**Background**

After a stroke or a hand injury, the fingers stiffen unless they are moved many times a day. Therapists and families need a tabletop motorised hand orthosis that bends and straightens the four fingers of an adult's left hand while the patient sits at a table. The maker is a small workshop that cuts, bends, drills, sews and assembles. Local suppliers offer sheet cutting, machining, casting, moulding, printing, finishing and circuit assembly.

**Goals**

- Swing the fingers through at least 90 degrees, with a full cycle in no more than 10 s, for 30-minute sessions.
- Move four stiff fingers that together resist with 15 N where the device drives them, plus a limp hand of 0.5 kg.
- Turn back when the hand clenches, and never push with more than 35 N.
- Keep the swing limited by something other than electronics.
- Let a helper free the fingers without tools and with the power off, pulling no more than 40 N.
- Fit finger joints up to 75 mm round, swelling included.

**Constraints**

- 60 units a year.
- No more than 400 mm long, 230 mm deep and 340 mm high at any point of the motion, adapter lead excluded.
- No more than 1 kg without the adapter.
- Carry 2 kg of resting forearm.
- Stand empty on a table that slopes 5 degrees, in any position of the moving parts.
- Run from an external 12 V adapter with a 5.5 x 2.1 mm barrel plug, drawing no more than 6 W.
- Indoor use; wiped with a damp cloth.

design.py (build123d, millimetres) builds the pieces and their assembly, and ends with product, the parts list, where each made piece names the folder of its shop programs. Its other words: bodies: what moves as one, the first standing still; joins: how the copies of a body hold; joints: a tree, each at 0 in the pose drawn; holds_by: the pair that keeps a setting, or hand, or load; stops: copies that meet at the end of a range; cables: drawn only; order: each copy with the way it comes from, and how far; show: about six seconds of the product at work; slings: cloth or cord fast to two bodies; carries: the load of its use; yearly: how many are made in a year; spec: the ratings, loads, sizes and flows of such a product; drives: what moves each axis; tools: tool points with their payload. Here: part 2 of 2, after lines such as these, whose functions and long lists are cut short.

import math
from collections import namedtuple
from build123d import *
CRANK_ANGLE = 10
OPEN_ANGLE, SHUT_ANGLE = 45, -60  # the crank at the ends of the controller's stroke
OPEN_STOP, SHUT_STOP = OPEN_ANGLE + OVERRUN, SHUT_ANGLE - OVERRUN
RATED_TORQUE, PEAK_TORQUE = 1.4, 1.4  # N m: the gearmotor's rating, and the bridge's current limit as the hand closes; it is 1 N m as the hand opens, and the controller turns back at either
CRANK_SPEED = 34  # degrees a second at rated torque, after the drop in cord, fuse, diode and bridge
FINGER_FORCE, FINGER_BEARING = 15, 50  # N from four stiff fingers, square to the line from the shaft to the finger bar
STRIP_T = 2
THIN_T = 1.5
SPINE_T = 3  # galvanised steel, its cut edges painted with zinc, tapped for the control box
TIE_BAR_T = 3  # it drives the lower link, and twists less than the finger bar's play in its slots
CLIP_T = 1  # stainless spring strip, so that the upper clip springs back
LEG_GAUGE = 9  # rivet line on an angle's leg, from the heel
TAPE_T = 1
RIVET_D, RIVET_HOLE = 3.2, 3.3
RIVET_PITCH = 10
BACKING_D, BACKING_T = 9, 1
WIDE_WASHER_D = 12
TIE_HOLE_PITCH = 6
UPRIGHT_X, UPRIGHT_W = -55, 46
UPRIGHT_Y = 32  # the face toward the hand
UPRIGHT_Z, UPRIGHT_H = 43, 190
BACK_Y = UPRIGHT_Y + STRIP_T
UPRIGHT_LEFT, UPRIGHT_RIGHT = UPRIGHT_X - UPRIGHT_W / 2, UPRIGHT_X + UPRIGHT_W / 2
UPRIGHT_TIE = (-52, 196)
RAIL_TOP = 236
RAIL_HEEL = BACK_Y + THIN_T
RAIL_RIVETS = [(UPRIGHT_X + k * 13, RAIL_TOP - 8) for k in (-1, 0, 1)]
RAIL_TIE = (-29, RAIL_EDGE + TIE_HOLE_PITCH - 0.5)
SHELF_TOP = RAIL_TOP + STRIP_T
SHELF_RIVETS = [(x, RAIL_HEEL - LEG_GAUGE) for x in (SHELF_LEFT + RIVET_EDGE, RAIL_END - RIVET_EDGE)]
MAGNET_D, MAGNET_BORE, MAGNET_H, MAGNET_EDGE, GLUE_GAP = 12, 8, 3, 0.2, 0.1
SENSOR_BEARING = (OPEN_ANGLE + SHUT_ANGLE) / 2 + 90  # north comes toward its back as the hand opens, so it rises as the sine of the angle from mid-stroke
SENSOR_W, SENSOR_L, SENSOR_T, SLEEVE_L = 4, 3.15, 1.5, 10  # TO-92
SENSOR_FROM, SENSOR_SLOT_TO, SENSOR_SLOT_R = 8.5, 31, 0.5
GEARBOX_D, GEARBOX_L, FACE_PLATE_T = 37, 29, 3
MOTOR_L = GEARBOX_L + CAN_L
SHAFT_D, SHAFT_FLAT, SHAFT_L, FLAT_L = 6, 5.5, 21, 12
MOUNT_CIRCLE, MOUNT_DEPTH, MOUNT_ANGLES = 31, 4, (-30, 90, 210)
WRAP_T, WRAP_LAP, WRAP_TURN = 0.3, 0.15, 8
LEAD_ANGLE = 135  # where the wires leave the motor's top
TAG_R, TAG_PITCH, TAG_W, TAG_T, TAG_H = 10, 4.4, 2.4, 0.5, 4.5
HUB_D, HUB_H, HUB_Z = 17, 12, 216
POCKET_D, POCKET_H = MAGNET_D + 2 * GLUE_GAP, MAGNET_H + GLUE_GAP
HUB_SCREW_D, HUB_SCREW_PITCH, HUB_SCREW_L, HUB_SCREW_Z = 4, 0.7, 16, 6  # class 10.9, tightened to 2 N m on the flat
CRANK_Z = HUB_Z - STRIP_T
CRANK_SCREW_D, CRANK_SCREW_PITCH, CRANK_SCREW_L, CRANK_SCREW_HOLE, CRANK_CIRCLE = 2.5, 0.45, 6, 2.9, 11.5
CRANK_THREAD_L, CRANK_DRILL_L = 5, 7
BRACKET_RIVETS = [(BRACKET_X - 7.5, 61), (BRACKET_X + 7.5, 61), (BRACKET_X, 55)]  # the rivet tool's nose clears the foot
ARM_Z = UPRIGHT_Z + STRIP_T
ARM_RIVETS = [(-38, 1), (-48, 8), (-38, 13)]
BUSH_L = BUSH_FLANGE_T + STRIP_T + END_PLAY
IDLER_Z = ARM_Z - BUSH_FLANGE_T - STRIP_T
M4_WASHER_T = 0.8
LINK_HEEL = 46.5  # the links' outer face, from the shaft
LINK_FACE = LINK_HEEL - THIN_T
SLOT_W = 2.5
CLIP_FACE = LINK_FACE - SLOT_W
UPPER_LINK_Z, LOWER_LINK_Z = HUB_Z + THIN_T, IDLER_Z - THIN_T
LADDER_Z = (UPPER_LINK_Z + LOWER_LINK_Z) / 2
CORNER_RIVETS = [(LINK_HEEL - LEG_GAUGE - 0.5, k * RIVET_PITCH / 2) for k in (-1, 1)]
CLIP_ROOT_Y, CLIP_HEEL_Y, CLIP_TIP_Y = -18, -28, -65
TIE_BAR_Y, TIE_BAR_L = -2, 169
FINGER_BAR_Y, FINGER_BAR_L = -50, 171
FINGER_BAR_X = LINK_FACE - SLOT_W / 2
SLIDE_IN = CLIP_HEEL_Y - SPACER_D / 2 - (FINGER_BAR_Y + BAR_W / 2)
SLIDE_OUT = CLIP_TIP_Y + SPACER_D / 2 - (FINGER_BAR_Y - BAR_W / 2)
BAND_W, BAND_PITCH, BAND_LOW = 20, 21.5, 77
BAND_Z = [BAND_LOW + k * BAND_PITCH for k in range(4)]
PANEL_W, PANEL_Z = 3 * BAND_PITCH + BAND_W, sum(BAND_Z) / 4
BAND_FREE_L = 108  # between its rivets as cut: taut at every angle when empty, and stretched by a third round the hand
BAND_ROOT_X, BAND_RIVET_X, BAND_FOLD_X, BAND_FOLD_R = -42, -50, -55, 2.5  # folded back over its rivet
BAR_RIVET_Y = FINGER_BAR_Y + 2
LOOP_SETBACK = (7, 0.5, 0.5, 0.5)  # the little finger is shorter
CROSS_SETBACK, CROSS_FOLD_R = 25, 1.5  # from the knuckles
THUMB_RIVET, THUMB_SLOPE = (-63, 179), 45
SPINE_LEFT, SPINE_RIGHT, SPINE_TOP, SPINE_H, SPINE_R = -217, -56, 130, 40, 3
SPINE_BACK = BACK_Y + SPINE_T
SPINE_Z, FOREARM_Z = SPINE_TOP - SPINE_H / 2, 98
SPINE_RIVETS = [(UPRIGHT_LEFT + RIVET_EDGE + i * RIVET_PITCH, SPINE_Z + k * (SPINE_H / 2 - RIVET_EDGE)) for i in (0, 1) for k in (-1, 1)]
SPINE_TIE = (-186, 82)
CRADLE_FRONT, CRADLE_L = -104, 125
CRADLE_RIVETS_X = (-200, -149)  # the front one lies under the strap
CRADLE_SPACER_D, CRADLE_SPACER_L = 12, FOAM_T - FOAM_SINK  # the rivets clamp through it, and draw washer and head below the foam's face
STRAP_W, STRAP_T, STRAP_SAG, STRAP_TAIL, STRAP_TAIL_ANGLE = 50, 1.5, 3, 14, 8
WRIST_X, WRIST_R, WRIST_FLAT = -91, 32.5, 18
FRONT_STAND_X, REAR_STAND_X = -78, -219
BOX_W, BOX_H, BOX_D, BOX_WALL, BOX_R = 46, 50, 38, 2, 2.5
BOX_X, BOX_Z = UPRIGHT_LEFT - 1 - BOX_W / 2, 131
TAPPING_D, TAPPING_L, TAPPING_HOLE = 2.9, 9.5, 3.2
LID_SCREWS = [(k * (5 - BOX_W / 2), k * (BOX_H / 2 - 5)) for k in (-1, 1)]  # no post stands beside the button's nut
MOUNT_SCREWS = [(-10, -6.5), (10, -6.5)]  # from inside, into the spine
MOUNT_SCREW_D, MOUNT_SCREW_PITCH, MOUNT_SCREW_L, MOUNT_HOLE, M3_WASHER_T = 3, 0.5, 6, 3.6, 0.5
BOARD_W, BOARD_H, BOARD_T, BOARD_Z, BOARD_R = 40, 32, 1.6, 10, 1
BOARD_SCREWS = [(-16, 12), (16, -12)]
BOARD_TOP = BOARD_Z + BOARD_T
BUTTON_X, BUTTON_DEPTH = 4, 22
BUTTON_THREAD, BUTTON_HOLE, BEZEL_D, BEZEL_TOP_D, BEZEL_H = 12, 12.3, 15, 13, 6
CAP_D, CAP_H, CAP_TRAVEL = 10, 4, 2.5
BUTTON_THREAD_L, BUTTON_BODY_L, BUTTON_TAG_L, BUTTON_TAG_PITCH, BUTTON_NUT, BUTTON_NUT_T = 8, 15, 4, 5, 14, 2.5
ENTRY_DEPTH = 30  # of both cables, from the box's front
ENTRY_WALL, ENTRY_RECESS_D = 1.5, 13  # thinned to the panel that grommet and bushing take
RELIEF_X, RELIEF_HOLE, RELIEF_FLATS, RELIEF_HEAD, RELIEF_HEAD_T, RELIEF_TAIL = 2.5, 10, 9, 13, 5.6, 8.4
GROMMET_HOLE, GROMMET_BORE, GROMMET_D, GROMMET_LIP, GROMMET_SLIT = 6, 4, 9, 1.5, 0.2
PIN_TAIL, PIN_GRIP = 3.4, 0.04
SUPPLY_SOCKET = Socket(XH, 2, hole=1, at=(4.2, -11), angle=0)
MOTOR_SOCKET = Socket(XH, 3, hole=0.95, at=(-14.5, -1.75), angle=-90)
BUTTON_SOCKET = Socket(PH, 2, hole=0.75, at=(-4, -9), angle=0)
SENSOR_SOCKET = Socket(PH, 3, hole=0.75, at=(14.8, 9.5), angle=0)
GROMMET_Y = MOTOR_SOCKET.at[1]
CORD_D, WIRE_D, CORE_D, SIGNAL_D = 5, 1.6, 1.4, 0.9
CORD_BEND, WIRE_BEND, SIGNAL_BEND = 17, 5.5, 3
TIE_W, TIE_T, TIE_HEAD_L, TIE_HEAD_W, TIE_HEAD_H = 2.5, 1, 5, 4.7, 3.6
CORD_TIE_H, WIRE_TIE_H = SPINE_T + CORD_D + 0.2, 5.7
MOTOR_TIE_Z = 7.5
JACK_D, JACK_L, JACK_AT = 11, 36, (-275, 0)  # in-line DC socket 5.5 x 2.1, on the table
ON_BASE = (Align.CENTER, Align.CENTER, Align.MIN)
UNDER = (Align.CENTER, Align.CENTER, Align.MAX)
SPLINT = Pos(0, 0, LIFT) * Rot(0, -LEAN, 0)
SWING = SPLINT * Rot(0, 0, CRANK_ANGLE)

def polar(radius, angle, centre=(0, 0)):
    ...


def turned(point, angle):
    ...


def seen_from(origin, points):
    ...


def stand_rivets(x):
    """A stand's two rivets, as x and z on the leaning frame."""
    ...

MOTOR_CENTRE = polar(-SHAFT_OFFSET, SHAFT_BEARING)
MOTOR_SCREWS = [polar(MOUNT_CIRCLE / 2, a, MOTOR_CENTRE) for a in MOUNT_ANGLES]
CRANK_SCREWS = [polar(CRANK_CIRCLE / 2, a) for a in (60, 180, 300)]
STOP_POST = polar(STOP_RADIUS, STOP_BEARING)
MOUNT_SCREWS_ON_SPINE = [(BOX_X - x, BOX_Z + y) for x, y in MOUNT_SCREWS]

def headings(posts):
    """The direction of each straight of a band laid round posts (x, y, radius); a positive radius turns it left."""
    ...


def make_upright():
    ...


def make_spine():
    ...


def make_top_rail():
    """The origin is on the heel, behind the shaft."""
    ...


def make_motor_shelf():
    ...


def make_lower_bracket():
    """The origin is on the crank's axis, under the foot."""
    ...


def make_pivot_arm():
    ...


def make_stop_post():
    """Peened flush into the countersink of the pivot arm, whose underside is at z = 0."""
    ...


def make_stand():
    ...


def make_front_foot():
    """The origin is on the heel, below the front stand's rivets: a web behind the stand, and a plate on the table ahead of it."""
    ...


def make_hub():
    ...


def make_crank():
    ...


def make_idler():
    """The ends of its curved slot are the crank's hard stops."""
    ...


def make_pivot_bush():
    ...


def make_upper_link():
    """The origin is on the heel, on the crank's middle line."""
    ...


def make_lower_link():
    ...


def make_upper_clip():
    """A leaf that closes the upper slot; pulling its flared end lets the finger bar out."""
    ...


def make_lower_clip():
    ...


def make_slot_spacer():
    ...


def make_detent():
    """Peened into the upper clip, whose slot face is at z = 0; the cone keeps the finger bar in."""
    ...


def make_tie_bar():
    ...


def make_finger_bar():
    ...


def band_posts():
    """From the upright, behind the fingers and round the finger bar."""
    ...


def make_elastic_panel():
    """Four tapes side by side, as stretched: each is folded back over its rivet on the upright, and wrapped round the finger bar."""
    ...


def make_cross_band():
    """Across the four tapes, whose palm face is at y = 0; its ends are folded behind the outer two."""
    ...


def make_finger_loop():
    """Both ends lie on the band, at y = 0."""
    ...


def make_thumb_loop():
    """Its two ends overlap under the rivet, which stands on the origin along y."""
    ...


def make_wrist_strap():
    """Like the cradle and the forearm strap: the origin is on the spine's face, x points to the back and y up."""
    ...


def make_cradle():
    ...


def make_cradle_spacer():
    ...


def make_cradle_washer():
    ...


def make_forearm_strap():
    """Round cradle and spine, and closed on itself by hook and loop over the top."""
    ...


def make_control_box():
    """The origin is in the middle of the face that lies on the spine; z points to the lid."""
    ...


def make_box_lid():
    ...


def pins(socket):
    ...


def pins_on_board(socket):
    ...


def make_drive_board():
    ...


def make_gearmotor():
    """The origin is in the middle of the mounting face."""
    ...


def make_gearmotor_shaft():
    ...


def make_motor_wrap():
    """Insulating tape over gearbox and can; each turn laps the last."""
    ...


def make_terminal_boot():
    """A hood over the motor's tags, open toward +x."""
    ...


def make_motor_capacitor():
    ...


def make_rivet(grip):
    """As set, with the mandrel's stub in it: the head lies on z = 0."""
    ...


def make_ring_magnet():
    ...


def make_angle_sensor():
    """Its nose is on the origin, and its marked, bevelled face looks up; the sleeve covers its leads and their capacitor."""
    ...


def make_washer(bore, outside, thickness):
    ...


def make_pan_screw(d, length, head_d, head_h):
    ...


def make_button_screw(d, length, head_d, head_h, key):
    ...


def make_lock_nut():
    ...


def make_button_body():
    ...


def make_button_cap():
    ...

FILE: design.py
def make_button_nut():
    with BuildPart() as nut:
        with BuildSketch():
            RegularPolygon(BUTTON_NUT / 2, 6, major_radius=False)
            Circle(BUTTON_THREAD / 2, mode=Mode.SUBTRACT)
        extrude(amount=-BUTTON_NUT_T)
    return nut.part


def make_strain_relief():
    with BuildPart() as bush:
        Cylinder(RELIEF_HOLE / 2 - 0.1, ENTRY_WALL + 0.1, align=UNDER)
        with Locations((0, 0, -RELIEF_TAIL)):
            Cone(RELIEF_HOLE / 2 - 0.9, RELIEF_HOLE / 2 + 0.5, RELIEF_TAIL - ENTRY_WALL - 0.1, align=ON_BASE)  # snaps behind the wall
        Box(2 * RELIEF_HOLE, RELIEF_FLATS - 0.2, 2 * RELIEF_TAIL, mode=Mode.INTERSECT)
        with BuildSketch():
            Circle(RELIEF_HEAD / 2)
            Rectangle(RELIEF_HEAD, RELIEF_FLATS + 2.4, mode=Mode.INTERSECT)
        extrude(amount=RELIEF_HEAD_T)
        fillet(bush.faces().sort_by(Axis.Z)[-1].edges(), 0.8)
        Hole(CORD_D / 2)
        Box(2 * RELIEF_HOLE, 0.3, RELIEF_TAIL, align=UNDER, mode=Mode.SUBTRACT)  # split between its halves
    return bush.part


def make_grommet():
    with BuildPart() as grommet:
        with Locations((0, 0, GROMMET_LIP / 2), (0, 0, -ENTRY_WALL - GROMMET_LIP / 2)):
            Cylinder(GROMMET_D / 2, GROMMET_LIP)
        fillet(grommet.edges().filter_by(GeomType.CIRCLE), 0.4 * GROMMET_LIP)
        Cylinder(GROMMET_HOLE / 2, ENTRY_WALL, align=UNDER)
        Hole(GROMMET_BORE / 2)
        Box(GROMMET_D, GROMMET_SLIT, GROMMET_D, align=(Align.MIN, Align.CENTER, Align.CENTER), mode=Mode.SUBTRACT)  # it opens to go round the wires
    return grommet.part


def make_socket(socket):
    series = socket.series
    length = (socket.count - 1) * series.pitch + 2 * series.end
    with BuildPart() as header:
        with Locations((0, series.shift, 0)):
            Box(length, series.width, series.height, align=ON_BASE)
            with Locations((0, 0, series.floor)):
                Box(length - 2 * series.wall, series.width - 2 * series.wall, series.height, align=ON_BASE, mode=Mode.SUBTRACT)
                with Locations((0, series.width / 2, 0)):
                    Box(1.5, 2 * series.wall, series.height, align=ON_BASE, mode=Mode.SUBTRACT)  # keyway
        with Locations(*[(x, 0, -PIN_TAIL) for x, _ in pins(socket)]):
            Box(series.pin, series.pin, PIN_TAIL + series.height - 1, align=ON_BASE)
    return header.part


def make_plug(socket):
    series = socket.series
    length = (socket.count - 1) * series.pitch + 2 * series.end
    with BuildPart() as plug:
        with Locations((0, series.shift, series.floor)):
            Box(length - 2 * series.wall, series.width - 2 * series.wall, series.plug_top - series.floor, align=ON_BASE)
            with Locations((0, series.width / 2 - series.wall, 0)):
                Box(1.3, 2 * series.wall, series.height - series.floor, align=ON_BASE)  # key
        with Locations((0, series.shift, series.plug_top)):
            Box(length, series.width - 2 * series.wall, 1, align=UNDER)
        with Locations(*pins(socket)):
            Box(series.pin - PIN_GRIP, series.pin - PIN_GRIP, series.height, align=ON_BASE, mode=Mode.SUBTRACT)
    return plug.part


def make_cable_tie(height):
    """Closed round a plate, whose face is at y = 0, and the leads behind it."""
    width = TIE_HOLE_PITCH - TIE_T
    with BuildPart() as tie:
        with BuildSketch():
            with Locations((0, height / 2)):
                RectangleRounded(width + 2 * TIE_T, height + 2 * TIE_T, TIE_T)
                Rectangle(width, height, mode=Mode.SUBTRACT)
        extrude(amount=TIE_W / 2, both=True)
        with Locations((-width / 2, height + TIE_HEAD_L / 2, 0)):
            Box(TIE_HEAD_H, TIE_HEAD_L, TIE_HEAD_W)
        fillet(tie.faces().sort_by(Axis.Y)[-1].edges(), 0.6)
    return tie.part


def make_motor_tie():
    """Round the gearbox and the two wires, which lie toward +x."""
    radius = GEARBOX_D / 2 + WRAP_T
    with BuildPart() as tie:
        for grow, mode in ((TIE_T, Mode.ADD), (0, Mode.SUBTRACT)):
            with BuildSketch():
                Circle(radius + grow)
                Polygon(polar(radius + grow, -28), (radius + WIRE_D + 0.2 + grow, -WIRE_D), (radius + WIRE_D + 0.2 + grow, WIRE_D), polar(radius + grow, 28), align=None)
            extrude(amount=TIE_W / 2, both=True, mode=mode)
        with Locations(Location(polar(radius + TIE_HEAD_H / 2, -60), -60)):
            Box(TIE_HEAD_H, TIE_HEAD_L, TIE_HEAD_W)
    return tie.part


def make_supply_jack():
    with BuildPart() as jack:
        Cone(CORD_D / 2 + 0.8, JACK_D / 2 - 1, JACK_L / 3, align=ON_BASE)
        with Locations((0, 0, JACK_L)):
            Cylinder(JACK_D / 2, 2 * JACK_L / 3, align=UNDER)
            Cylinder(5.6 / 2, 10, align=UNDER, mode=Mode.SUBTRACT)
        with Locations((0, 0, JACK_L - 1)):
            Cylinder(2 / 2, 10, align=UNDER)
    return jack.part


# ---- Places

X, Y, Z = Vector(1, 0, 0), Vector(0, 1, 0), Vector(0, 0, 1)


def seat(frame, origin, z_dir, x_dir=None):
    return frame * Location(Plane(origin=origin, x_dir=x_dir, z_dir=z_dir))


def facing_hand(x, y, z):
    return seat(SPLINT, (x, y, z), -Y, X)


def round_forearm(x):
    return seat(SPLINT, (x, BACK_Y, FOREARM_Z), X, Y)


def on_board(socket):
    return BOX * Pos(*socket.at, BOARD_TOP) * Rot(0, 0, socket.angle)


def on_band(run, back, z):
    """On the palm face of a straight of the bands, so far before its end; z points back along it and y to the palm."""
    posts = band_posts()
    way, post = headings(posts)[run], posts[run + 1]
    return seat(SPLINT, (*polar(-back, way, polar(post[2] + TAPE_T / 2, way - 90, post)), z), (*polar(-1, way), 0), -Z)


def spot(frame, *point):
    return [round(v, 3) for v in (frame * Pos(*point)).position]


def way(frame, direction):
    return [round(v, 6) for v in (frame * Pos(direction)).position - frame.position]


def lead(frame, corners, radius):
    """Points and directions of a lead that runs from corner to corner, and rounds each."""
    corners = [Vector(c) for c in corners]
    runs = [(b - a).normalized() for a, b in zip(corners, corners[1:])]
    points = [(corners[0], runs[0])]
    for corner, before, after in zip(corners[1:], runs, runs[1:]):
        half = math.radians(before.get_angle(after)) / 2
        cut = radius * math.tan(half)
        points += [(corner - before * cut, before), (corner + (after - before).normalized() * radius * (1 / math.cos(half) - 1), (before + after).normalized()), (corner + after * cut, after)]
    return [["frame", spot(frame, *p), way(frame, d)] for p, d in [*points, (corners[-1], runs[-1])]]


MOTOR = SPLINT * Pos(*MOTOR_CENTRE, SHELF_TOP)
MOTOR_TOP = MOTOR * Pos(0, 0, MOTOR_L) * Rot(0, 0, LEAD_ANGLE)
BOX = seat(SPLINT, (BOX_X, SPINE_BACK, BOX_Z), Y, -X)
BUTTON = seat(BOX, (BUTTON_X, BOX_H / 2, BUTTON_DEPTH), Y, X)
UPPER_RUNG, LOWER_RUNG = UPPER_LINK_Z - LEG_GAUGE, LOWER_LINK_Z + LEG_GAUGE
CLIP_RIVETS = [(CLIP_ROOT_Y, UPPER_RUNG), (CLIP_HEEL_Y, UPPER_RUNG), (CLIP_HEEL_Y, LOWER_RUNG), (CLIP_TIP_Y, LOWER_RUNG)]
PAD_Y = BACK_Y - CRADLE_SPACER_L

if __name__ == "__main__":
    angle_rivet, frame_rivet, strap_rivet = make_rivet(STRIP_T + THIN_T), make_rivet(2 * STRIP_T), make_rivet(STRIP_T + 2 * TAPE_T + BACKING_T)
    clip_rivet, tie_rivet = make_rivet(CLIP_T + SLOT_W + THIN_T), make_rivet(TIE_BAR_T + THIN_T)
    spine_rivet, front_rivet, rear_rivet = make_rivet(STRIP_T + SPINE_T), make_rivet(4 * STRIP_T), make_rivet(SPINE_T + 2 * STRIP_T)
    cradle_grip = THIN_T + SPINE_BACK - PAD_Y
    backing, wide_washer = make_washer(RIVET_HOLE, BACKING_D, BACKING_T), make_washer(RIVET_HOLE, WIDE_WASHER_D, BACKING_T)
    m4_washer = make_washer(4.3, 9, M4_WASHER_T)
    motor_screw, crank_screw = make_pan_screw(3, 5, 5.6, 2.4), make_pan_screw(CRANK_SCREW_D, CRANK_SCREW_L, 5, 2.1)
    box_screw = make_pan_screw(TAPPING_D, TAPPING_L, 5.5, 2.4)
    stand, spacer, loop, pad = make_stand(), make_slot_spacer(), make_finger_loop(), make_cradle_washer()
    cradle_spacer, wire_tie = make_cradle_spacer(), make_cable_tie(WIRE_TIE_H)
    mount_screw, mount_washer = make_pan_screw(MOUNT_SCREW_D, MOUNT_SCREW_L, 5.6, 2.4), make_washer(3.2, 7, M3_WASHER_T)
    assembly = Compound(children=[
        facing_hand(UPRIGHT_X, BACK_Y, UPRIGHT_Z) * make_upright(),  # Upright-1
        facing_hand(SPINE_LEFT, SPINE_BACK, SPINE_Z) * make_spine(),  # Spine-1
        SPLINT * Pos(0, RAIL_HEEL, RAIL_TOP) * make_top_rail(),  # Top rail-1
        SPLINT * Pos(0, 0, RAIL_TOP) * make_motor_shelf(),  # Motor shelf-1
        SPLINT * Rot(0, 0, SENSOR_BEARING) * Pos(SENSOR_FROM, 0, RAIL_TOP + STRIP_T / 2) * make_angle_sensor(),  # Angle sensor-1
        SPLINT * Pos(0, 0, UPRIGHT_Z) * make_lower_bracket(),  # Lower bracket-1
        SPLINT * Pos(0, 0, ARM_Z) * make_pivot_arm(),  # Pivot arm-1
        SPLINT * Pos(*STOP_POST, ARM_Z) * make_stop_post(),  # Stop post-1
        seat(Pos(), (FRONT_STAND_X, BACK_Y, 0), X, Y) * stand,  # Stand-1
        seat(Pos(), (REAR_STAND_X, SPINE_BACK, 0), X, Y) * stand,  # Stand-2
        Pos(FRONT_STAND_X, BACK_Y + 3 * STRIP_T, 0) * make_front_foot(),  # Front foot-1
        MOTOR * make_gearmotor(),  # Gearmotor-1
        SWING * Pos(0, 0, SHELF_TOP) * make_gearmotor_shaft(),  # Gearmotor shaft-1
        MOTOR * make_motor_wrap(),  # Motor wrap-1
        MOTOR_TOP * make_terminal_boot(),  # Terminal boot-1
        MOTOR_TOP * Pos(TAG_R - 0.8, 0, 2) * make_motor_capacitor(),  # Motor capacitor-1
        *[seat(SPLINT, (x, y, RAIL_TOP), -Z) * motor_screw for x, y in MOTOR_SCREWS],  # Motor screw with thread lock
        SWING * Pos(0, 0, HUB_Z) * make_hub(),  # Hub-1
        SWING * Pos(0, 0, HUB_Z + HUB_H - POCKET_H) * make_ring_magnet(),  # Ring magnet-1
        seat(SWING, (SHAFT_FLAT - SHAFT_D / 2 + HUB_SCREW_L, 0, HUB_Z + HUB_SCREW_Z), X) * make_button_screw(HUB_SCREW_D, HUB_SCREW_L, 7.6, 2.2, 2.5),  # Hub screw with thread lock-1
        SWING * Pos(0, 0, CRANK_Z) * make_crank(),  # Crank-1
        *[seat(SWING, (x, y, CRANK_Z), -Z) * crank_screw for x, y in CRANK_SCREWS],  # Crank screw with thread lock
        SWING * Pos(0, 0, IDLER_Z) * make_idler(),  # Idler-1
        seat(SPLINT, (0, 0, ARM_Z), -Z) * make_pivot_bush(),  # Pivot bush-1
        SPLINT * Pos(0, 0, ARM_Z + STRIP_T + M4_WASHER_T) * make_pan_screw(4, 12, 8, 3.1),  # Pivot screw-1
        *[SPLINT * Pos(0, 0, z) * m4_washer for z in (ARM_Z + STRIP_T, ARM_Z - BUSH_L - M4_WASHER_T)],  # Pivot washer
        seat(SPLINT, (0, 0, ARM_Z - BUSH_L - M4_WASHER_T), -Z) * make_lock_nut(),  # Pivot lock nut-1
        SWING * Pos(LINK_HEEL, 0, UPPER_LINK_Z) * make_upper_link(),  # Upper link-1
        SWING * Pos(LINK_HEEL, 0, LOWER_LINK_Z) * make_lower_link(),  # Lower link-1
        SWING * Pos(CLIP_FACE, 0, UPPER_RUNG) * make_upper_clip(),  # Upper clip-1
        seat(SWING, (CLIP_FACE - CLIP_T, 0, LOWER_RUNG), X, Y) * make_lower_clip(),  # Lower clip-1
        *[seat(SWING, (CLIP_FACE, y, z), X) * spacer for y, z in CLIP_RIVETS],  # Slot spacer
        seat(SWING, (CLIP_FACE, CLIP_TIP_Y, UPPER_RUNG), X) * make_detent(),  # Detent rivet-1
        seat(SWING, (LINK_FACE - TIE_BAR_T, TIE_BAR_Y, LADDER_Z), X, Z) * make_tie_bar(),  # Tie bar-1
        seat(SWING, (FINGER_BAR_X - STRIP_T / 2, FINGER_BAR_Y, LADDER_Z), X, Z) * make_finger_bar(),  # Finger bar-1
        SPLINT * Pos(0, 0, PANEL_Z) * make_elastic_panel(),  # Elastic panel-1
        on_band(2, CROSS_SETBACK, PANEL_Z) * make_cross_band(),  # Cross band-1
        *[on_band(3, back, z) * loop for back, z in zip(LOOP_SETBACK, BAND_Z)],  # Finger loop
        facing_hand(THUMB_RIVET[0], UPRIGHT_Y, THUMB_RIVET[1]) * Rot(0, 0, -THUMB_SLOPE) * Rot(90, 0, 0) * make_thumb_loop(),  # Thumb loop-1
        round_forearm(WRIST_X) * make_wrist_strap(),  # Wrist strap-1
        round_forearm(CRADLE_FRONT) * make_cradle(),  # Cradle-1
        *[seat(SPLINT, (x, PAD_Y, FOREARM_Z), -Y, Z) * pad for x in CRADLE_RIVETS_X],  # Cradle washer
        *[facing_hand(x, BACK_Y, FOREARM_Z) * cradle_spacer for x in CRADLE_RIVETS_X],  # Cradle spacer
        round_forearm(CRADLE_RIVETS_X[1]) * make_forearm_strap(),  # Forearm strap-1
        *[facing_hand(x, UPRIGHT_Y, z) * angle_rivet for x, z in RAIL_RIVETS],  # Angle rivet
        *[SPLINT * Pos(x, y, SHELF_TOP) * angle_rivet for x, y in SHELF_RIVETS],  # Angle rivet
        *[SWING * Pos(x, y, UPPER_LINK_Z) * angle_rivet for x, y in CORNER_RIVETS],  # Angle rivet
        *[seat(SWING, (x, y, LOWER_LINK_Z), -Z) * angle_rivet for x, y in CORNER_RIVETS],  # Angle rivet
        *[seat(SWING, (LINK_HEEL, TIE_BAR_Y + k * RIVET_PITCH / 2, z), X) * tie_rivet for z in (UPPER_RUNG, LOWER_RUNG) for k in (-1, 1)],  # Tie rivet
        *[facing_hand(x, UPRIGHT_Y - STRIP_T, z) * frame_rivet for x, z in BRACKET_RIVETS],  # Frame rivet
        *[SPLINT * Pos(x, y, ARM_Z + STRIP_T) * frame_rivet for x, y in ARM_RIVETS],  # Frame rivet
        *[facing_hand(BAND_RIVET_X, UPRIGHT_Y - TAPE_T - BACKING_T, z) * frame_rivet for z in BAND_Z],  # Frame rivet
        *[seat(SWING, (FINGER_BAR_X - STRIP_T / 2 - TAPE_T, BAR_RIVET_Y, z), -X) * strap_rivet for z in BAND_Z],  # Strap rivet
        facing_hand(THUMB_RIVET[0], UPRIGHT_Y - 2 * TAPE_T - BACKING_T, THUMB_RIVET[1]) * strap_rivet,  # Strap rivet-5
        *[seat(SWING, (CLIP_FACE - CLIP_T, y, z), -X) * clip_rivet for y, z in CLIP_RIVETS],  # Clip rivet
        *[facing_hand(x, UPRIGHT_Y, z) * spine_rivet for x, z in SPINE_RIVETS],  # Spine rivet
        facing_hand(WRIST_X, BACK_Y - TAPE_T - BACKING_T, FOREARM_Z) * spine_rivet,  # Spine rivet-5
        *[facing_hand(x, UPRIGHT_Y, z) * front_rivet for x, z in stand_rivets(FRONT_STAND_X)],  # Front stand rivet
        *[facing_hand(x, BACK_Y, z) * rear_rivet for x, z in stand_rivets(REAR_STAND_X)],  # Rear stand rivet
        facing_hand(CRADLE_RIVETS_X[0], PAD_Y - THIN_T, FOREARM_Z) * make_rivet(cradle_grip),  # Cradle rivet-1
        facing_hand(CRADLE_RIVETS_X[1], PAD_Y - THIN_T, FOREARM_Z) * make_rivet(cradle_grip + STRAP_T + BACKING_T),  # Forearm strap rivet-1
        *[facing_hand(BAND_RIVET_X, UPRIGHT_Y - TAPE_T, z) * backing for z in BAND_Z],  # Backing washer
        *[seat(SWING, (FINGER_BAR_X + STRIP_T / 2 + TAPE_T, BAR_RIVET_Y, z), X) * backing for z in BAND_Z],  # Backing washer
        facing_hand(CRADLE_RIVETS_X[1], SPINE_BACK + STRAP_T + BACKING_T, FOREARM_Z) * backing,  # Backing washer-9
        facing_hand(THUMB_RIVET[0], UPRIGHT_Y - 2 * TAPE_T, THUMB_RIVET[1]) * wide_washer,  # Wide washer-1
        facing_hand(WRIST_X, BACK_Y - TAPE_T, FOREARM_Z) * wide_washer,  # Wide washer-2
        BOX * make_control_box(),  # Control box-1
        BOX * Pos(0, 0, BOX_D) * make_box_lid(),  # Box lid-1
        BOX * Pos(0, 0, BOARD_Z) * make_drive_board(),  # Drive board-1
        *[BOX * Pos(x, y, BOARD_TOP) * box_screw for x, y in BOARD_SCREWS],  # Box screw
        *[BOX * Pos(x, y, BOX_D + BOX_WALL) * box_screw for x, y in LID_SCREWS],  # Box screw
        *[BOX * Pos(x, y, BOX_WALL) * mount_washer for x, y in MOUNT_SCREWS],  # Mount washer
        *[BOX * Pos(x, y, BOX_WALL + M3_WASHER_T) * mount_screw for x, y in MOUNT_SCREWS],  # Mount screw with thread lock
        BUTTON * make_button_body(),  # Stop button body-1
        BUTTON * make_button_cap(),  # Stop button cap-1
        BUTTON * Pos(0, 0, -BOX_WALL) * make_button_nut(),  # Stop button nut-1
        seat(BOX, (RELIEF_X, -BOX_H / 2, ENTRY_DEPTH), -Y, X) * make_strain_relief(),  # Strain relief-1
        seat(BOX, (-BOX_W / 2, GROMMET_Y, ENTRY_DEPTH), -X, -Z) * make_grommet(),  # Grommet-1
        on_board(SUPPLY_SOCKET) * make_socket(SUPPLY_SOCKET),  # Supply socket-1
        on_board(SUPPLY_SOCKET) * make_plug(SUPPLY_SOCKET),  # Supply plug-1
        on_board(MOTOR_SOCKET) * make_socket(MOTOR_SOCKET),  # Motor socket-1
        on_board(MOTOR_SOCKET) * make_plug(MOTOR_SOCKET),  # Motor plug-1
        on_board(BUTTON_SOCKET) * make_socket(BUTTON_SOCKET),  # Button socket-1
        on_board(BUTTON_SOCKET) * make_plug(BUTTON_SOCKET),  # Button plug-1
        on_board(SENSOR_SOCKET) * make_socket(SENSOR_SOCKET),  # Sensor socket-1
        on_board(SENSOR_SOCKET) * make_plug(SENSOR_SOCKET),  # Sensor plug-1
        seat(SPLINT, (RAIL_TIE[0], RAIL_TIE[1] - TIE_HOLE_PITCH / 2, RAIL_TOP - THIN_T), X, Y) * wire_tie,  # Wire tie-1
        SPLINT * Pos(UPRIGHT_TIE[0], UPRIGHT_Y, UPRIGHT_TIE[1]) * wire_tie,  # Wire tie-2
        seat(SPLINT, (SPINE_TIE[0], BACK_Y, SPINE_TIE[1]), X, -Z) * make_cable_tie(CORD_TIE_H),  # Cord tie-1
        MOTOR * Pos(0, 0, MOTOR_TIE_Z) * Rot(0, 0, LEAD_ANGLE) * make_motor_tie(),  # Motor tie-1
        seat(Pos(), (*JACK_AT, JACK_D / 2), -Y) * make_supply_jack(),  # Supply jack-1
    ])


def copies(name, *numbers):
    return [f"{name}-{n}" for n in numbers]


def made(folder, material="aluminium 5052-H32", finish="aluminium", **more):
    return {"folder": folder, "material": material, "finish": finish, **more}


def bought(name, material, finish, grams, **more):
    return {"bought": name, "material": material, "finish": finish, "grams": grams, **more}


def blind_rivet(length, grip):
    return bought(f"open-end blind rivet ISO 15977 3.2 x {length} Al/St, for {grip} mm", "aluminium AlMg3.5", "aluminium", round(0.2 + 0.025 * length, 2), set=True)


def connector(socket, what, grams):
    return bought(f"JST {socket.series.name} {what}, {socket.count} pins, 2 A", "pa66", "white plastic", grams)


def thread(d, pitch, start, end, male=False):
    return {"male": male, "d": d, "pitch": pitch, "from": list(start), "to": list(end)}


def put(names, frame, direction, travel=30):
    """One step for each copy, which comes from that side."""
    return [{"put": [name], "from": way(frame, direction), "travel": travel} for name in ([names] if isinstance(names, str) else names)]


def first(name):
    return [{"put": [name]}]


def laid(names, how):
    return [{"put": [name], "in_place": how} for name in ([names] if isinstance(names, str) else names)]


def group(name, *steps):
    return [{"group": name, "steps": [step for some in steps for step in some]}]


def plug_top(socket, pin):
    return (*pins_on_board(socket)[pin], BOARD_TOP + socket.series.plug_top)


def in_box(x, y, z):
    """A point of the box, in the splint's own sizes."""
    return BOX_X - x, SPINE_BACK + z, BOX_Z + y


def motor_wire(pin, side):
    """From one of the motor's tags, down its side, along the rail and behind the upright to the plug."""
    apart = side * (WIRE_D / 2 + 0.05)
    tag, down = turned((TAG_R + TAG_W / 2, side * TAG_PITCH / 2), LEAD_ANGLE), turned((GEARBOX_D / 2 + WRAP_T + WIRE_D / 2 + 0.1, apart), LEAD_ANGLE)
    (tag_x, tag_y), (x, y) = [(MOTOR_CENTRE[0] + p[0], MOTOR_CENTRE[1] + p[1]) for p in (tag, down)]
    top, level = SHELF_TOP + MOTOR_L + TAG_H - 1, RAIL_TOP - THIN_T + WIRE_TIE_H - WIRE_D / 2 - 0.1
    rail_y, over_x, clear_y = RAIL_TIE[1] - TIE_HOLE_PITCH / 2 - apart, RAIL_TIE[0] - 8 - apart, RAIL_HEEL + 2
    tie_x, tie_y, tie_z = UPRIGHT_TIE[0] - apart, UPRIGHT_Y + WIRE_TIE_H - SIGNAL_D - WIRE_D / 2 - 0.3, UPRIGHT_TIE[1]
    _, entry_y, entry_z = over_plug = in_box(MOTOR_SOCKET.at[0], GROMMET_Y + apart, ENTRY_DEPTH - WIRE_D / 2 + 0.1)
    corners = [(tag_x, tag_y, top), (x, y, top), (x, y, level), (RAIL_TIE[0] + 3.5, rail_y, level), (over_x, rail_y, level), (over_x, clear_y, level), (over_x, clear_y, tie_z + 24 + apart / 2),
               (tie_x, tie_y, tie_z + 8 + apart / 2), (tie_x, tie_y, tie_z - 8), (tie_x, entry_y, tie_z - 40), (tie_x, entry_y, entry_z), over_plug, in_box(*plug_top(MOTOR_SOCKET, pin))]
    return {"d": WIRE_D, "finish": "black pvc", "through": lead(SPLINT, corners, WIRE_BEND)}


def sensor_wire(pin):
    """Out of the shelf's slot, over its back edge and along the rail's back, then outside the motor wires and across the box to the plug."""
    apart = (pin - 1) * (SIGNAL_D + 0.05)
    low, high, back, level, down_x = RAIL_TOP + STRIP_T / 2, SHELF_TOP + 1.3, RAIL_HEEL + 1.3, RAIL_TOP - 5 + apart, UPRIGHT_RIGHT - 1.7 - apart
    start, rise, risen, edge = [turned((r, apart), SENSOR_BEARING) for r in (SENSOR_FROM + SENSOR_L + SLEEVE_L, SENSOR_SLOT_TO - 5, SENSOR_SLOT_TO - 1, back)]
    tie_x, tie_y, tie_z = UPRIGHT_TIE[0] - apart, UPRIGHT_Y + WIRE_TIE_H - SIGNAL_D / 2 - 0.1, UPRIGHT_TIE[1]
    _, entry_y, entry_z = inside = in_box(MOTOR_SOCKET.at[0] - 3, GROMMET_Y + apart, ENTRY_DEPTH + SIGNAL_D)
    end, across = plug_top(SENSOR_SOCKET, pin), ENTRY_DEPTH + 3 + apart  # in the box they pass over one another
    corners = [(*start, low), (*rise, low), (*risen, high), (edge[0], back, high), (edge[0], back, level), (down_x, back, level), (down_x, back + 2, tie_z + 22 + apart / 2), (tie_x, tie_y, tie_z + 5 + apart / 2),
               (tie_x, tie_y, tie_z - 7), (tie_x, entry_y, tie_z - 39), (tie_x, entry_y, entry_z), inside, in_box(MOTOR_SOCKET.at[0] + 4, GROMMET_Y + apart, across), in_box(*end[:2], across), in_box(*end)]
    return {"d": SIGNAL_D, "finish": "black pvc", "through": lead(SPLINT, corners, SIGNAL_BEND)}


def supply_cord():
    """From the box's floor, along the spine's back and down to the jack on the table."""
    x, y, (tie_x, tie_z) = BOX_X - RELIEF_X, SPINE_BACK + ENTRY_DEPTH, SPINE_TIE
    near = SPINE_BACK + CORD_D / 2 + 0.1
    on_frame = [(x, y, BOX_Z - BOX_H / 2 + RELIEF_TAIL), (x, y, tie_z), (x - 35, y, tie_z), (tie_x + 8, near, tie_z), (tie_x - 7, near, tie_z), (SPINE_LEFT - 5, near + 18, tie_z)]
    on_table = [(JACK_AT[0] + 13, near + 18, 30), (JACK_AT[0], JACK_AT[1] + 28, JACK_D / 2), (*JACK_AT, JACK_D / 2)]
    return {"d": CORD_D, "finish": "black pvc", "through": lead(Pos(), [spot(SPLINT, *p) for p in on_frame] + on_table, CORD_BEND)}

def supply_core(pin, side):
    end = plug_top(SUPPLY_SOCKET, pin)
    start = (RELIEF_X + side * CORE_D * 0.6, RELIEF_TAIL - BOX_H / 2, ENTRY_DEPTH)
    return {"d": CORE_D, "finish": "red pvc" if side > 0 else "black pvc", "through": lead(BOX, [start, (*end[:2], ENTRY_DEPTH), end], WIRE_BEND)}


def button_wire(pin, side):
    start = plug_top(BUTTON_SOCKET, pin)
    tag = (BUTTON_X + side * BUTTON_TAG_PITCH / 2, BOX_H / 2 - BUTTON_BODY_L - BUTTON_TAG_L + 1)
    corners = [start, (*start[:2], ENTRY_DEPTH), (*tag, ENTRY_DEPTH), (*tag, BUTTON_DEPTH + TAG_W / 2)]
    return {"d": CORE_D, "finish": "red pvc", "through": lead(BOX, corners, WIRE_BEND)}


GEARMOTOR = f"gear motor 37 mm, 12 V, 7 rpm, {RATED_TORQUE} N m, steel spur gearbox 810:1, brushed"
PUSH_BUTTON = "panel push button 12 mm, latching, raised, 3 A"
LADDER = ["Gearmotor shaft-1", "Hub-1", "Ring magnet-1", "Hub screw with thread lock-1", "Crank-1", *copies("Crank screw with thread lock", 1, 2, 3), "Idler-1", "Upper link-1", "Lower link-1", "Upper clip-1", "Lower clip-1",
          *copies("Slot spacer", 1, 2, 3, 4), "Detent rivet-1", "Tie bar-1", *copies("Angle rivet", 6, 7, 8, 9), *copies("Tie rivet", 1, 2, 3, 4), *copies("Clip rivet", 1, 2, 3, 4)]
LOOPS = copies("Finger loop", 1, 2, 3, 4)
FINGERS = ["Finger bar-1", "Elastic panel-1", "Cross band-1", *LOOPS, *copies("Strap rivet", 1, 2, 3, 4), *copies("Backing washer", 5, 6, 7, 8)]
LEADS = ("Supply", "Motor", "Button", "Sensor")
SOCKETS, PLUGS = [f"{name} socket-1" for name in LEADS], [f"{name} plug-1" for name in LEADS]

product = {
    "name": "Motorised hand rehabilitation orthosis (tabletop finger flexion trainer)",
    "yearly": 60,
    "pieces": {
        "Upright": made("upright"),
        "Spine": made("spine", "galvanised steel DX51D", "zinc steel", threads=[thread(MOUNT_SCREW_D, MOUNT_SCREW_PITCH, (x, y, 0), (x, y, SPINE_T)) for x, y in seen_from((SPINE_LEFT, SPINE_Z), MOUNT_SCREWS_ON_SPINE)]),
        "Top rail": made("top_rail"),
        "Motor shelf": made("motor_shelf"),
        "Lower bracket": made("lower_bracket"),
        "Pivot arm": made("pivot_arm"),
        "Stop post": made("stop_post", "stainless steel 304", "stainless steel", set=True),
        "Stand": made("stand"),
        "Front foot": made("front_foot"),
        "Hub": made("hub", "brass C360", "brass", threads=[thread(HUB_SCREW_D, HUB_SCREW_PITCH, (HUB_D / 2, 0, HUB_SCREW_Z), (SHAFT_D / 2, 0, HUB_SCREW_Z)),
                                                           *[thread(CRANK_SCREW_D, CRANK_SCREW_PITCH, (x, y, 0), (x, y, CRANK_THREAD_L)) for x, y in CRANK_SCREWS]]),
        "Crank": made("crank"),
        "Idler": made("idler"),
        "Pivot bush": made("pivot_bush", "brass C360", "brass"),
        "Upper link": made("upper_link"),
        "Lower link": made("lower_link"),
        "Upper clip": made("upper_clip", "stainless spring steel 301", "stainless steel"),
        "Lower clip": made("lower_clip", "stainless spring steel 301", "stainless steel"),
        "Slot spacer": made("slot_spacer", "aluminium 6061-T6"),
        "Detent rivet": made("detent_rivet", "stainless steel 304", "stainless steel", set=True),
        "Tie bar": made("tie_bar"),
        "Finger bar": made("finger_bar"),
        "Cross band": made("cross_band", "fabric", "white fabric"),
        "Finger loop": made("finger_loop", "fabric", "white fabric"),
        "Thumb loop": made("thumb_loop", "fabric", "white fabric"),
        "Wrist strap": made("wrist_strap", "fabric", "white fabric"),
        "Forearm strap": made("forearm_strap", "fabric", "white fabric"),
        "Cradle": made("cradle", "foam", "grey foam"),  # this is rolled from flat foam
        "Cradle washer": made("cradle_washer"),
        "Cradle spacer": made("cradle_spacer", "aluminium 6061-T6"),
        "Control box": made("control_box", "PA12", "black plastic"),
        "Box lid": made("box_lid", "PA12", "black plastic"),
        "Drive board": made("drive_board", "FR4", "green"),
        "Gearmotor": bought(GEARMOTOR, "steel", "zinc steel", 168, threads=[thread(3, 0.5, (x, y, 0), (x, y, MOUNT_DEPTH)) for x, y in seen_from(MOTOR_CENTRE, MOTOR_SCREWS)]),
        "Gearmotor shaft": bought(GEARMOTOR, "steel", "steel", 7),
        "Angle sensor": bought("linear Hall sensor DRV5055A1, TO-92, 5 V 6 mA, 100 mV/mT", "epoxy", "black plastic", 0.15),
        "Ring magnet": bought(f"ring magnet {MAGNET_D} x {MAGNET_BORE} x {MAGNET_H}, magnetised across, neodymium", "neodymium magnet", "nickel", 1.4),
        "Elastic panel": bought(f"woven elastic tape {BAND_W} x {TAPE_T} off the roll, 2.5 N at a third's stretch: four lengths, {BAND_FREE_L} between their rivets", "fabric", "white fabric", 7),
        "Motor wrap": bought("PVC insulating tape 19 mm, black", "PVC", "black plastic", 2.4, flexible=True),
        "Terminal boot": bought("terminal boot, soft PVC", "PVC", "black rubber", 0.3, flexible=True),
        "Motor capacitor": bought("ceramic capacitor 4.7 nF 50 V, motor suppression", "ceramic", "yellow plastic", 0.1),
        "Motor screw with thread lock": {"bought": "ISO7045 M3x5"},
        "Hub screw with thread lock": {"bought": f"ISO7380 M{HUB_SCREW_D}x{HUB_SCREW_L}", "finish": "zinc steel"},
        "Crank screw with thread lock": {"bought": f"ISO7045 M2.5x{CRANK_SCREW_L}"},
        "Pivot screw": {"bought": "ISO7045 M4x12"},
        "Pivot washer": {"bought": "ISO7089 M4"},
        "Pivot lock nut": {"bought": "ISO10511 M4"},
        "Angle rivet": blind_rivet(8, "3.5 to 5"),
        "Tie rivet": blind_rivet(8, "3.5 to 5"),
        "Frame rivet": blind_rivet(8, "3.5 to 5"),
        "Strap rivet": blind_rivet(8, "3.5 to 5"),
        "Clip rivet": blind_rivet(10, "5 to 7"),
        "Spine rivet": blind_rivet(10, "5 to 7"),
        "Front stand rivet": blind_rivet(12, "7 to 9"),
        "Rear stand rivet": blind_rivet(12, "7 to 9"),
        "Cradle rivet": blind_rivet(16, "9 to 13"),
        "Forearm strap rivet": blind_rivet(16, "9 to 13"),
        "Backing washer": bought("rivet backing washer 3.3 x 9 x 1, aluminium", "aluminium", "aluminium", 0.15),
        "Wide washer": bought("rivet backing washer 3.3 x 12 x 1, aluminium", "aluminium", "aluminium", 0.3),
        "Box screw": {"bought": f"TAPPING {TAPPING_D}x{TAPPING_L}"},
        "Mount screw with thread lock": {"bought": f"ISO7045 M{MOUNT_SCREW_D}x{MOUNT_SCREW_L}"},
        "Mount washer": {"bought": f"ISO7089 M{MOUNT_SCREW_D}"},
        # The only control: one press starts the splint and the next stops it; it is no emergency stop
        "Stop button body": bought(PUSH_BUTTON, "pa66", "black plastic", 3, threads=[thread(BUTTON_THREAD, 1, (0, 0, 0), (0, 0, -BUTTON_THREAD_L), True)]),
        "Stop button cap": bought(PUSH_BUTTON, "pa66", "black plastic", 0.6),
        "Stop button nut": bought(PUSH_BUTTON, "nickel brass", "nickel", 1.1, threads=[thread(BUTTON_THREAD, 1, (0, 0, 0), (0, 0, -BUTTON_NUT_T))]),
        "Strain relief": bought("strain relief bushing, hole 10 x 9, round cord 5", "pa6", "black plastic", 0.95),
        "Grommet": bought("split rubber grommet for a 6 mm hole, 6 x 4, 1.5 mm panel", "rubber", "black rubber", 0.2),
        "Supply socket": connector(SUPPLY_SOCKET, "board socket", 0.3),
        "Supply plug": connector(SUPPLY_SOCKET, "keyed plug with crimp contacts", 0.3),
        "Motor socket": connector(MOTOR_SOCKET, "board socket", 0.4),
        "Motor plug": connector(MOTOR_SOCKET, "keyed plug with crimp contacts", 0.4),
        "Button socket": connector(BUTTON_SOCKET, "board socket", 0.15),
        "Button plug": connector(BUTTON_SOCKET, "keyed plug with crimp contacts", 0.15),
        "Sensor socket": connector(SENSOR_SOCKET, "board socket", 0.2),
        "Sensor plug": connector(SENSOR_SOCKET, "keyed plug with crimp contacts", 0.2),
        "Cord tie": bought("cable tie 2.5 x 100, nylon, 80 N", "pa66", "black plastic", 0.2, flexible=True),
        "Wire tie": bought("cable tie 2.5 x 100, nylon, 80 N", "pa66", "black plastic", 0.2, flexible=True),
        "Motor tie": bought("cable tie 2.5 x 160, nylon, 80 N", "pa66", "black plastic", 0.45, flexible=True),
        "Supply jack": bought("in-line DC barrel socket 5.5 x 2.1, 12 V 3 A", "pvc", "black plastic", 5),
    },
    "bodies": {"frame": ["Upright-1"], "ladder": LADDER, "finger bar": FINGERS, "button": ["Stop button cap-1"]},
    "joins": [
        *[[name, "Elastic panel-1", "sew"] for name in (*LOOPS, "Cross band-1")],
        ["Stop post-1", "Pivot arm-1", "stake"], ["Detent rivet-1", "Upper clip-1", "stake"],
        ["Ring magnet-1", "Hub-1", "glue"], ["Angle sensor-1", "Motor shelf-1", "glue"],
        ["Motor wrap-1", "Gearmotor-1", "glue"],  # by the tape's own adhesive
        ["Terminal boot-1", "Gearmotor-1", "glue"], ["Motor capacitor-1", "Gearmotor-1", "solder"],
        ["Strain relief-1", "Control box-1", "snap"],
        *[[socket, "Drive board-1", "solder"] for socket in SOCKETS],
        *[[plug, socket, "press"] for plug, socket in zip(PLUGS, SOCKETS)],  # held by their spring contacts, and pulled out by hand
        ["Wire tie-1", "Top rail-1", "tie"], ["Wire tie-2", "Upright-1", "tie"], ["Cord tie-1", "Spine-1", "tie"], ["Motor tie-1", "Motor wrap-1", "tie"],
    ],
    "joints": [
        {"name": "crank", "type": "hinge", "on": "frame", "moves": "ladder", "at": spot(SPLINT, 0, 0, HUB_Z), "axis": way(SPLINT, Z), "range": [SHUT_STOP - CRANK_ANGLE, OPEN_STOP - CRANK_ANGLE]},
        {"name": "finger slide", "type": "slide", "on": "ladder", "moves": "finger bar", "at": spot(SWING, FINGER_BAR_X, FINGER_BAR_Y, LADDER_Z), "axis": way(SWING, Y), "range": [SLIDE_OUT, SLIDE_IN], "holds_by": "load"},
        {"name": "button", "type": "slide", "on": "frame", "moves": "button", "at": spot(BUTTON, 0, 0, BEZEL_H), "axis": way(BUTTON, -Z), "range": [0, CAP_TRAVEL], "holds_by": ["Stop button body-1", "Stop button cap-1"]},  # by the switch's own spring and latch
    ],
    "stops": [
        # The idler meets these only when the controller learns its ends, creeping and without a hand
        {"joint": "crank", "at": SHUT_STOP - CRANK_ANGLE, "between": ["Idler-1", "Stop post-1"]},
        {"joint": "crank", "at": OPEN_STOP - CRANK_ANGLE, "between": ["Idler-1", "Stop post-1"]},
        {"joint": "finger slide", "at": SLIDE_IN, "between": ["Finger bar-1", "Slot spacer-3"]},
        {"joint": "finger slide", "at": SLIDE_OUT, "between": ["Finger bar-1", "Slot spacer-4"]},
    ],
    "slings": [["Elastic panel-1", "frame", "finger bar"]],  # it stretches, and is no stop
    "drives": [{"joint": "crank", "by": ["Gearmotor-1", "Gearmotor shaft-1"], "rated": RATED_TORQUE, "peak": PEAK_TORQUE, "speed": CRANK_SPEED}],
    "tools": [{"on": "Finger bar-1", "at": spot(SWING, FINGER_BAR_X, FINGER_BAR_Y, PANEL_Z), "payload_kg": 0.5}],
    # 12 V rail, 1 A, from an external adapter: jack, cord (2 x 0.35 mm2, AWG 22), J1, 0.5 A resettable fuse, J3 and the stop button, diode, DRV8231A bridge (3.7 A).
    # 5 V rail, 15 mA, from a diode and a 78L05 ahead of the button: the ATtiny and the angle sensor. The ATtiny reads the angle, the winding's current from the bridge's mirror, and the voltage behind the button.
    # Gearmotor: bridge, J2, two 0.35 mm2 wires, with J2.1 on the tag that opens the hand; 0.27 A rated, held to 0.27 A as it closes the hand and to about 0.22 A as it opens it, by a reference that the ATtiny sets.
    # Angle sensor: J4.1 to 3 (5 V, ground, signal) to its pins 1 to 3, counted from the left on its marked face with the leads down; three 0.08 mm2 wires, with 100 nF across pins 1 and 2 under their sleeve.
    # Stop button: J3, two 0.22 mm2 wires (AWG 24) in the live core, so it cuts the drive; after a loss of power it must be released and pressed again
    "cables": [supply_cord(), supply_core(0, -1), supply_core(1, 1), motor_wire(0, 1), motor_wire(2, -1), button_wire(0, -1), button_wire(1, 1), *[sensor_wire(pin) for pin in range(3)]],
    "order": [
        *first("Upright-1"),
        *group("arm", first("Pivot arm-1"), put("Stop post-1", SPLINT, -Z)),
        *put(["Lower bracket-1", *copies("Frame rivet", 1, 2, 3)], SPLINT, -Y), *put(["@arm", *copies("Frame rivet", 4, 5, 6)], SPLINT, Z),
        *group("shelf", first("Motor shelf-1"), put("Angle sensor-1", SPLINT, Z)),
        *group("head", first("Top rail-1"), put(["@shelf", *copies("Angle rivet", 4, 5)], SPLINT, Z)),
        # The rivets of rail and clips stand beside a flange, and are set with a long nosepiece, 10 across
        *put("@head", SPLINT, Z), *put(copies("Angle rivet", 1, 2, 3), SPLINT, -Y),
        *put("Spine-1", SPLINT, Y), *put(copies("Spine rivet", 1, 2, 3, 4), SPLINT, -Y),
        *put([*copies("Stand", 1, 2), "Front foot-1"], SPLINT, Y, 80), *put([*copies("Front stand rivet", 1, 2), *copies("Rear stand rivet", 1, 2)], SPLINT, -Y),
        *group("motor", [{"put": ["Gearmotor-1", "Gearmotor shaft-1"]}], laid("Motor wrap-1", "wound"), put(["Motor capacitor-1", "Terminal boot-1"], SPLINT, Z)),
        *put("@motor", SPLINT, Z), *put(copies("Motor screw with thread lock", 1, 2, 3), SPLINT, -Z, 10),
        *group("crank", first("Hub-1"), put("Ring magnet-1", SWING, Z), put(["Crank-1", *copies("Crank screw with thread lock", 1, 2, 3)], SWING, -Z)),
        *group("idler", first("Idler-1"), put("Pivot bush-1", SWING, Z)),
        *group("latch", first("Upper clip-1"), put("Detent rivet-1", SWING, X)),
        *group("ladder", first("Tie bar-1"), put(["Upper link-1", "Lower link-1", *copies("Tie rivet", 1, 2, 3, 4)], SWING, X),
               put(["Finger bar-1", *copies("Slot spacer", 1, 2, 3, 4)], SWING, -X), put(["@latch", "Lower clip-1", *copies("Clip rivet", 1, 2, 3, 4)], SWING, -X, 20),
               put(["@crank", "@idler"], SWING, -X), put(copies("Angle rivet", 6, 7), SWING, Z), put(copies("Angle rivet", 8, 9), SWING, -Z)),
        {"put": ["@ladder"], "path": [way(SWING, -Z * (HUB_H + 1)), way(SWING, X * 60)]},
        *put(["Pivot washer-1", "Pivot screw-1"], SPLINT, Z), *put(["Pivot washer-2", "Pivot lock nut-1"], SPLINT, -Z, 15), *put("Hub screw with thread lock-1", SWING, X, 15),
        *group("board", first("Drive board-1"), put(SOCKETS, BOX, Z)),
        *put(["Control box-1", *copies("Mount washer", 1, 2), *copies("Mount screw with thread lock", 1, 2), "@board", *copies("Box screw", 1, 2)], BOX, Z, 40),
        # Each lead is made up with its plug beforehand: the button's passes its hole and nut, the cord's the bushing's hole, and the others lie in the grommet's slot
        {"put": ["Stop button body-1", "Stop button cap-1"], "from": way(BOX, Y), "travel": 25}, {"put": ["Stop button nut-1"], "path": [way(BOX, -Y * BUTTON_BODY_L * 1.2), way(BOX, Z * BOX_D)]},
        *put("Strain relief-1", BOX, -Y, 15), *put(["Grommet-1", *PLUGS, "Box lid-1", *copies("Box screw", 3, 4)], BOX, Z),
        *laid(["Motor tie-1", "Wire tie-1", "Wire tie-2", "Cord tie-1"], "tied"), *put("Supply jack-1", Pos(), Z),
        *group("bands", first("Elastic panel-1"), laid(["Cross band-1", *LOOPS], "wound")),  # each is folded or rolled up, and sewn on
        *laid("@bands", "threaded"),
        *put(copies("Backing washer", 5, 6, 7, 8), SWING, X, 10), *put(copies("Strap rivet", 1, 2, 3, 4), SWING, -X, 12),
        *put([*copies("Backing washer", 1, 2, 3, 4), *copies("Frame rivet", 7, 8, 9, 10)], SPLINT, -Y, 12),
        *laid(["Thumb loop-1", "Wrist strap-1"], "wound"),
        *put(["Wide washer-1", "Strap rivet-5", "Wide washer-2", "Spine rivet-5"], SPLINT, -Y, 12),
        *put("Cradle-1", SPLINT, -Y), *laid("Forearm strap-1", "wound"), *put("Backing washer-9", SPLINT, Y),
        *put([*copies("Cradle spacer", 1, 2), *copies("Cradle washer", 1, 2), "Cradle rivet-1", "Forearm strap rivet-1"], SPLINT, -Y, 20),
    ],
    "show": [{"move": {"button": CAP_TRAVEL}, "seconds": 0.3},
             {"move": {"crank": OPEN_ANGLE - CRANK_ANGLE, "finger slide": SLIDE_OUT}, "seconds": 1.1},
             {"move": {"crank": SHUT_ANGLE - CRANK_ANGLE, "finger slide": SLIDE_IN}, "seconds": 3.2},
             {"move": {"crank": 0, "finger slide": 0}, "seconds": 2.2},
             {"move": {"button": 0}, "seconds": 0.3}],
    "carries": [{"on": ["Cradle-1"], "newtons": 20}],
    "spec": {"grams": 780,
             "size": [330, None, 300], "volts": 12, "watts": 6,  # at the fuse's 0.5 A; the current limit keeps it under 4 W
             "loads": [{"joint": "crank", "newton_metres": PEAK_TORQUE},
                       {"on": "Finger bar-1", "newtons": FINGER_FORCE, "way": way(SWING, (*polar(1, 90 - FINGER_BEARING), 0)), "at": spot(SWING, FINGER_BAR_X, FINGER_BAR_Y, PANEL_Z)}]},
}
